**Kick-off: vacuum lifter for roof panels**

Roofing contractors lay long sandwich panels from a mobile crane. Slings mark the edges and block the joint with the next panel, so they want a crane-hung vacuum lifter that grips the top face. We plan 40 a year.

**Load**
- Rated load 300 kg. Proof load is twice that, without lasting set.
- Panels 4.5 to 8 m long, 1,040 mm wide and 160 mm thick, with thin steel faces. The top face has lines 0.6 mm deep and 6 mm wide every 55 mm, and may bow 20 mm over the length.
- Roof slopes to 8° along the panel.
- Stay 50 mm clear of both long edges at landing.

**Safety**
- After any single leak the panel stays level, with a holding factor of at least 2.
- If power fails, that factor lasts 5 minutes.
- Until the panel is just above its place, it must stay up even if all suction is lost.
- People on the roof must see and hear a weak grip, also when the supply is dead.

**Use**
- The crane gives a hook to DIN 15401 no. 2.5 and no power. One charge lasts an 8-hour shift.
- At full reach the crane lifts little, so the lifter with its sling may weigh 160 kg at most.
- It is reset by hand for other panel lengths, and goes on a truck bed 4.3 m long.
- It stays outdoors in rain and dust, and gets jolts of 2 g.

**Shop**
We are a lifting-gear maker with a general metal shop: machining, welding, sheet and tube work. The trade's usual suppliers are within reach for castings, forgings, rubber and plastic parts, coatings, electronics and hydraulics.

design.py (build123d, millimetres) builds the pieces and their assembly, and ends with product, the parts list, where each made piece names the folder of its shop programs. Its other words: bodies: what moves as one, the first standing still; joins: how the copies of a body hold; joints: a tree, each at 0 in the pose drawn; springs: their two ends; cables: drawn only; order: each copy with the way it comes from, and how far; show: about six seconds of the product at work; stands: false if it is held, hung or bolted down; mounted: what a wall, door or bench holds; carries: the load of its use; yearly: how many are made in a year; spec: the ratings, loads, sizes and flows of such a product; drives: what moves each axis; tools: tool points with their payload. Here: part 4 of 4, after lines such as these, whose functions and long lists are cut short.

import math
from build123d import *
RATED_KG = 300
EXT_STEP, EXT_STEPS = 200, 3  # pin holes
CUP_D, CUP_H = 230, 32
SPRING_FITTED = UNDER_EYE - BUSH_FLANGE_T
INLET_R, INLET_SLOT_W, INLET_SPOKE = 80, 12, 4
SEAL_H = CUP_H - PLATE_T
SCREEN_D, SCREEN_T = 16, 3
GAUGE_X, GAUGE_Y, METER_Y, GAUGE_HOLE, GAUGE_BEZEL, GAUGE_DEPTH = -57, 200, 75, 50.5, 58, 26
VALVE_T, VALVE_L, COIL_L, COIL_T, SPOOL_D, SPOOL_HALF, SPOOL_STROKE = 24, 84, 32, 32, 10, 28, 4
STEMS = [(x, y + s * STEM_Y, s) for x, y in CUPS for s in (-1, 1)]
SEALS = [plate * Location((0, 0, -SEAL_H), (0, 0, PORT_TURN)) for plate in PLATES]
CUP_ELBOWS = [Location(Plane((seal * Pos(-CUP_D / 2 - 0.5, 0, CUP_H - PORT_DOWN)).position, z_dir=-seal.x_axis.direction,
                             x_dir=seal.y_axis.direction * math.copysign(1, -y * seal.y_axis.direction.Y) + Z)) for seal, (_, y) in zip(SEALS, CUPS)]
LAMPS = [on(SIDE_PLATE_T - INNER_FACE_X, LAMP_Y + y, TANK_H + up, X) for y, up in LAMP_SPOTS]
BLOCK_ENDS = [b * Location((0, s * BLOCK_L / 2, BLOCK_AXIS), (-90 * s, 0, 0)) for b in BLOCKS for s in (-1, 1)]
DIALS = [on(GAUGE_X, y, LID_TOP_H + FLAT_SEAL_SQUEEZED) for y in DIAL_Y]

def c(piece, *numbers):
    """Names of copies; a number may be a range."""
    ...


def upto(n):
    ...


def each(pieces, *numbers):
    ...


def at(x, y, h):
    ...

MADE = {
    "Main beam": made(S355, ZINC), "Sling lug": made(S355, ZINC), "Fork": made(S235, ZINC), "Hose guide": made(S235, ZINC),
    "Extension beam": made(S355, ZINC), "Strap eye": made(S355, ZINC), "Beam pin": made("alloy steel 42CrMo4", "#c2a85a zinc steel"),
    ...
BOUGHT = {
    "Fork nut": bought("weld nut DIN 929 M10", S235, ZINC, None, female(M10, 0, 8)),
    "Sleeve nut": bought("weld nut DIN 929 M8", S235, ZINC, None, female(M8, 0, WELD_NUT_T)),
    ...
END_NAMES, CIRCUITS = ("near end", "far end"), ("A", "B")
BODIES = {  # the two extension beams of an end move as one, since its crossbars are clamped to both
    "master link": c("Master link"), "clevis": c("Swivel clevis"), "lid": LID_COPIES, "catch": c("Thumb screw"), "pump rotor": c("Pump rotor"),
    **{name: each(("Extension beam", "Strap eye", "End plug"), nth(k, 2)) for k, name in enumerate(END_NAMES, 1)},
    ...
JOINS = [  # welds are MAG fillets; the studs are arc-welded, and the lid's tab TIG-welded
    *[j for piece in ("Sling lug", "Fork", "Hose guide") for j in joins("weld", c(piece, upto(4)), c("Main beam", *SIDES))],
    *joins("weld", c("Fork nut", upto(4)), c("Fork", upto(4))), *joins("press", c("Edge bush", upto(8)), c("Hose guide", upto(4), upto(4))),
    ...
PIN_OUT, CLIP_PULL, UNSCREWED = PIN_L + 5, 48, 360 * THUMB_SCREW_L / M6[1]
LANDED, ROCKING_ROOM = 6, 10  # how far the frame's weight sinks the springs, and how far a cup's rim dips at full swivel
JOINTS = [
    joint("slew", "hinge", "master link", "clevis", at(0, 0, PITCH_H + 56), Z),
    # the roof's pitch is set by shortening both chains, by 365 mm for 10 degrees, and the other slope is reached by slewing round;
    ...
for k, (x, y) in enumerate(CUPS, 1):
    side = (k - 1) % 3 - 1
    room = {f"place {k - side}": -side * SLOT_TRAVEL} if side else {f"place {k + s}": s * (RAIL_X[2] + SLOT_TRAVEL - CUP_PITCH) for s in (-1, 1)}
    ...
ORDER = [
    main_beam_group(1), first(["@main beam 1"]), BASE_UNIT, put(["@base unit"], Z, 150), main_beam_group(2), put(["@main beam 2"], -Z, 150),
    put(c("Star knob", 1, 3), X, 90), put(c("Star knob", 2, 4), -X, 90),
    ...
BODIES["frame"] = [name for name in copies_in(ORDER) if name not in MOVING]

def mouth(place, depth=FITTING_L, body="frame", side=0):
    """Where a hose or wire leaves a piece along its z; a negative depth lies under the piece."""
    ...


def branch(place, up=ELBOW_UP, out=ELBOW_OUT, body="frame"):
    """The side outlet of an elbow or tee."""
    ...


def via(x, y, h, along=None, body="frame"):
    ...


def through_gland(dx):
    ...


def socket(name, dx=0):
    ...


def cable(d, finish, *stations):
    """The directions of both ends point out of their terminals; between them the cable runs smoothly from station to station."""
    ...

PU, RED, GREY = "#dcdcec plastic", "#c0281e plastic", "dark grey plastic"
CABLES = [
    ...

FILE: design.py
    cable(4, GREY, mouth(DIALS[2], -GAUGE_DEPTH - 6, "lid"), via(-32, 76, 230, body="lid"), via(40, 100, 264, body="lid"), via(135, 60, 266, body="lid"), via(130, 8, 256),
          via(31, 0, 251), via(-52, 30, 244), socket("meter")),
    cable(4, GREY, socket("green"), via(-119, 150, 204), *through_gland(-2.1), via(-148, 340, 208), mouth(LAMPS[0] * Location((0, 0, 11), (0, -90, 0)), 30)),
    cable(4, GREY, socket("red"), via(-104, 150, 204), *through_gland(2.1), via(-150, 385, 240), via(-158, 470, 252), mouth(LAMPS[1] * Location((0, 0, 11), (-90, 0, 0)), 30)),
]

SPRINGS = [{"copy": f"Cup spring-{n}", "from": [f"cup {(n + 1) // 2}", at(x, y, CUP_H)], "to": [f"rocker {(n + 1) // 2}", at(x, y, CUP_H + SPRING_FITTED)]}
           for n, (x, y, _) in enumerate(STEMS, 1)]

FLOWS = [{"of": "air", "bar": -0.7, "in": list((SEALS[1] * Pos(-INLET_R, 0, SEAL_H + SCREEN_T + 3)).position), "out": list(branch(CUP_ELBOWS[1], out=4)[1]), "bore": 4},
         *[{"of": "air", "bar": -0.7, "in": list(mouth(BLOCK_ENDS[2 * k], 15)[1]), "out": list(mouth(BLOCK_ENDS[2 * k + 1], 15)[1]),
            "open": {f"valve {name}": 0}, "shut": {f"valve {name}": SPOOL_STROKE}, "bore": 3} for k, name in enumerate(CIRCUITS)]]


def all_of(word, count, value):
    return {f"{word} {k}": value for k in upto(count)}


SHOW = [
    {"move": {"slew": 35, "pitch": 6, "pump": 720}, "seconds": 1.3},
    {"move": {"slew": 0, "pitch": 0, "pump": 1440}, "seconds": 1.1},
    {"move": {"valve A": SPOOL_STROKE, "valve B": SPOOL_STROKE, "catch": UNSCREWED, **all_of("float", 12, LANDED), **all_of("clip", 4, CLIP_PULL)}, "seconds": 0.6},
    {"move": {"lid": 90, **all_of("pin", 4, PIN_OUT), **all_of("swivel", 12, 3)}, "seconds": 0.8},
    {"move": {**{name: -2 * EXT_STEP for name in END_NAMES}, **all_of("swivel", 12, 0)}, "seconds": 1.2},
    {"move": {"lid": 0, **all_of("pin", 4, 0), "row 1": 90, "row 3": 90, **{f"place {k}": 30 * (1 - (k - 1) % 3) for k in upto(12)}}, "seconds": 0.8},
    {"move": {"valve A": 0, "valve B": 0, "catch": 0, **all_of("float", 12, 0), **all_of("clip", 4, 0)}, "seconds": 0.5},
]

product = {
    "name": "Vacuum lifter for sandwich roof panels", "yearly": 40,
    "pieces": {**{name: {"folder": name.lower().replace(" ", "_"), **piece} for name, piece in MADE.items()}, **BOUGHT},
    "bodies": BODIES, "joins": JOINS, "joints": JOINTS, "order": ORDER, "springs": SPRINGS, "cables": CABLES, "show": SHOW,
    "drives": [  # the crane does all the travel; the controller works only the pump and the valves
        {"joint": "pump", "by": ["Pump motor-1", "Pump rotor-1"], "rated": 0.15, "peak": 0.6, "speed": 18000},
        *[{"joint": f"valve {name}", "by": each(("Valve body", "Valve spool"), k), "rated": 6, "peak": 10, "speed": 300} for k, name in enumerate(CIRCUITS, 1)]],
    "tools": [{"on": "Main beam-1", "at": at(0, 0, 0), "payload_kg": RATED_KG}],  # the middle of the load, which hangs on all twelve cups
    "carries": [{"on": c("Cup plate", upto(12)), "newtons": round(RATED_KG * 9.81)}],
    "stands": False, "mounted": ["Master link-1"],
    "spec": {"grams": 127000,
             "volts": 12, "watts": 75, "flows": FLOWS},
}
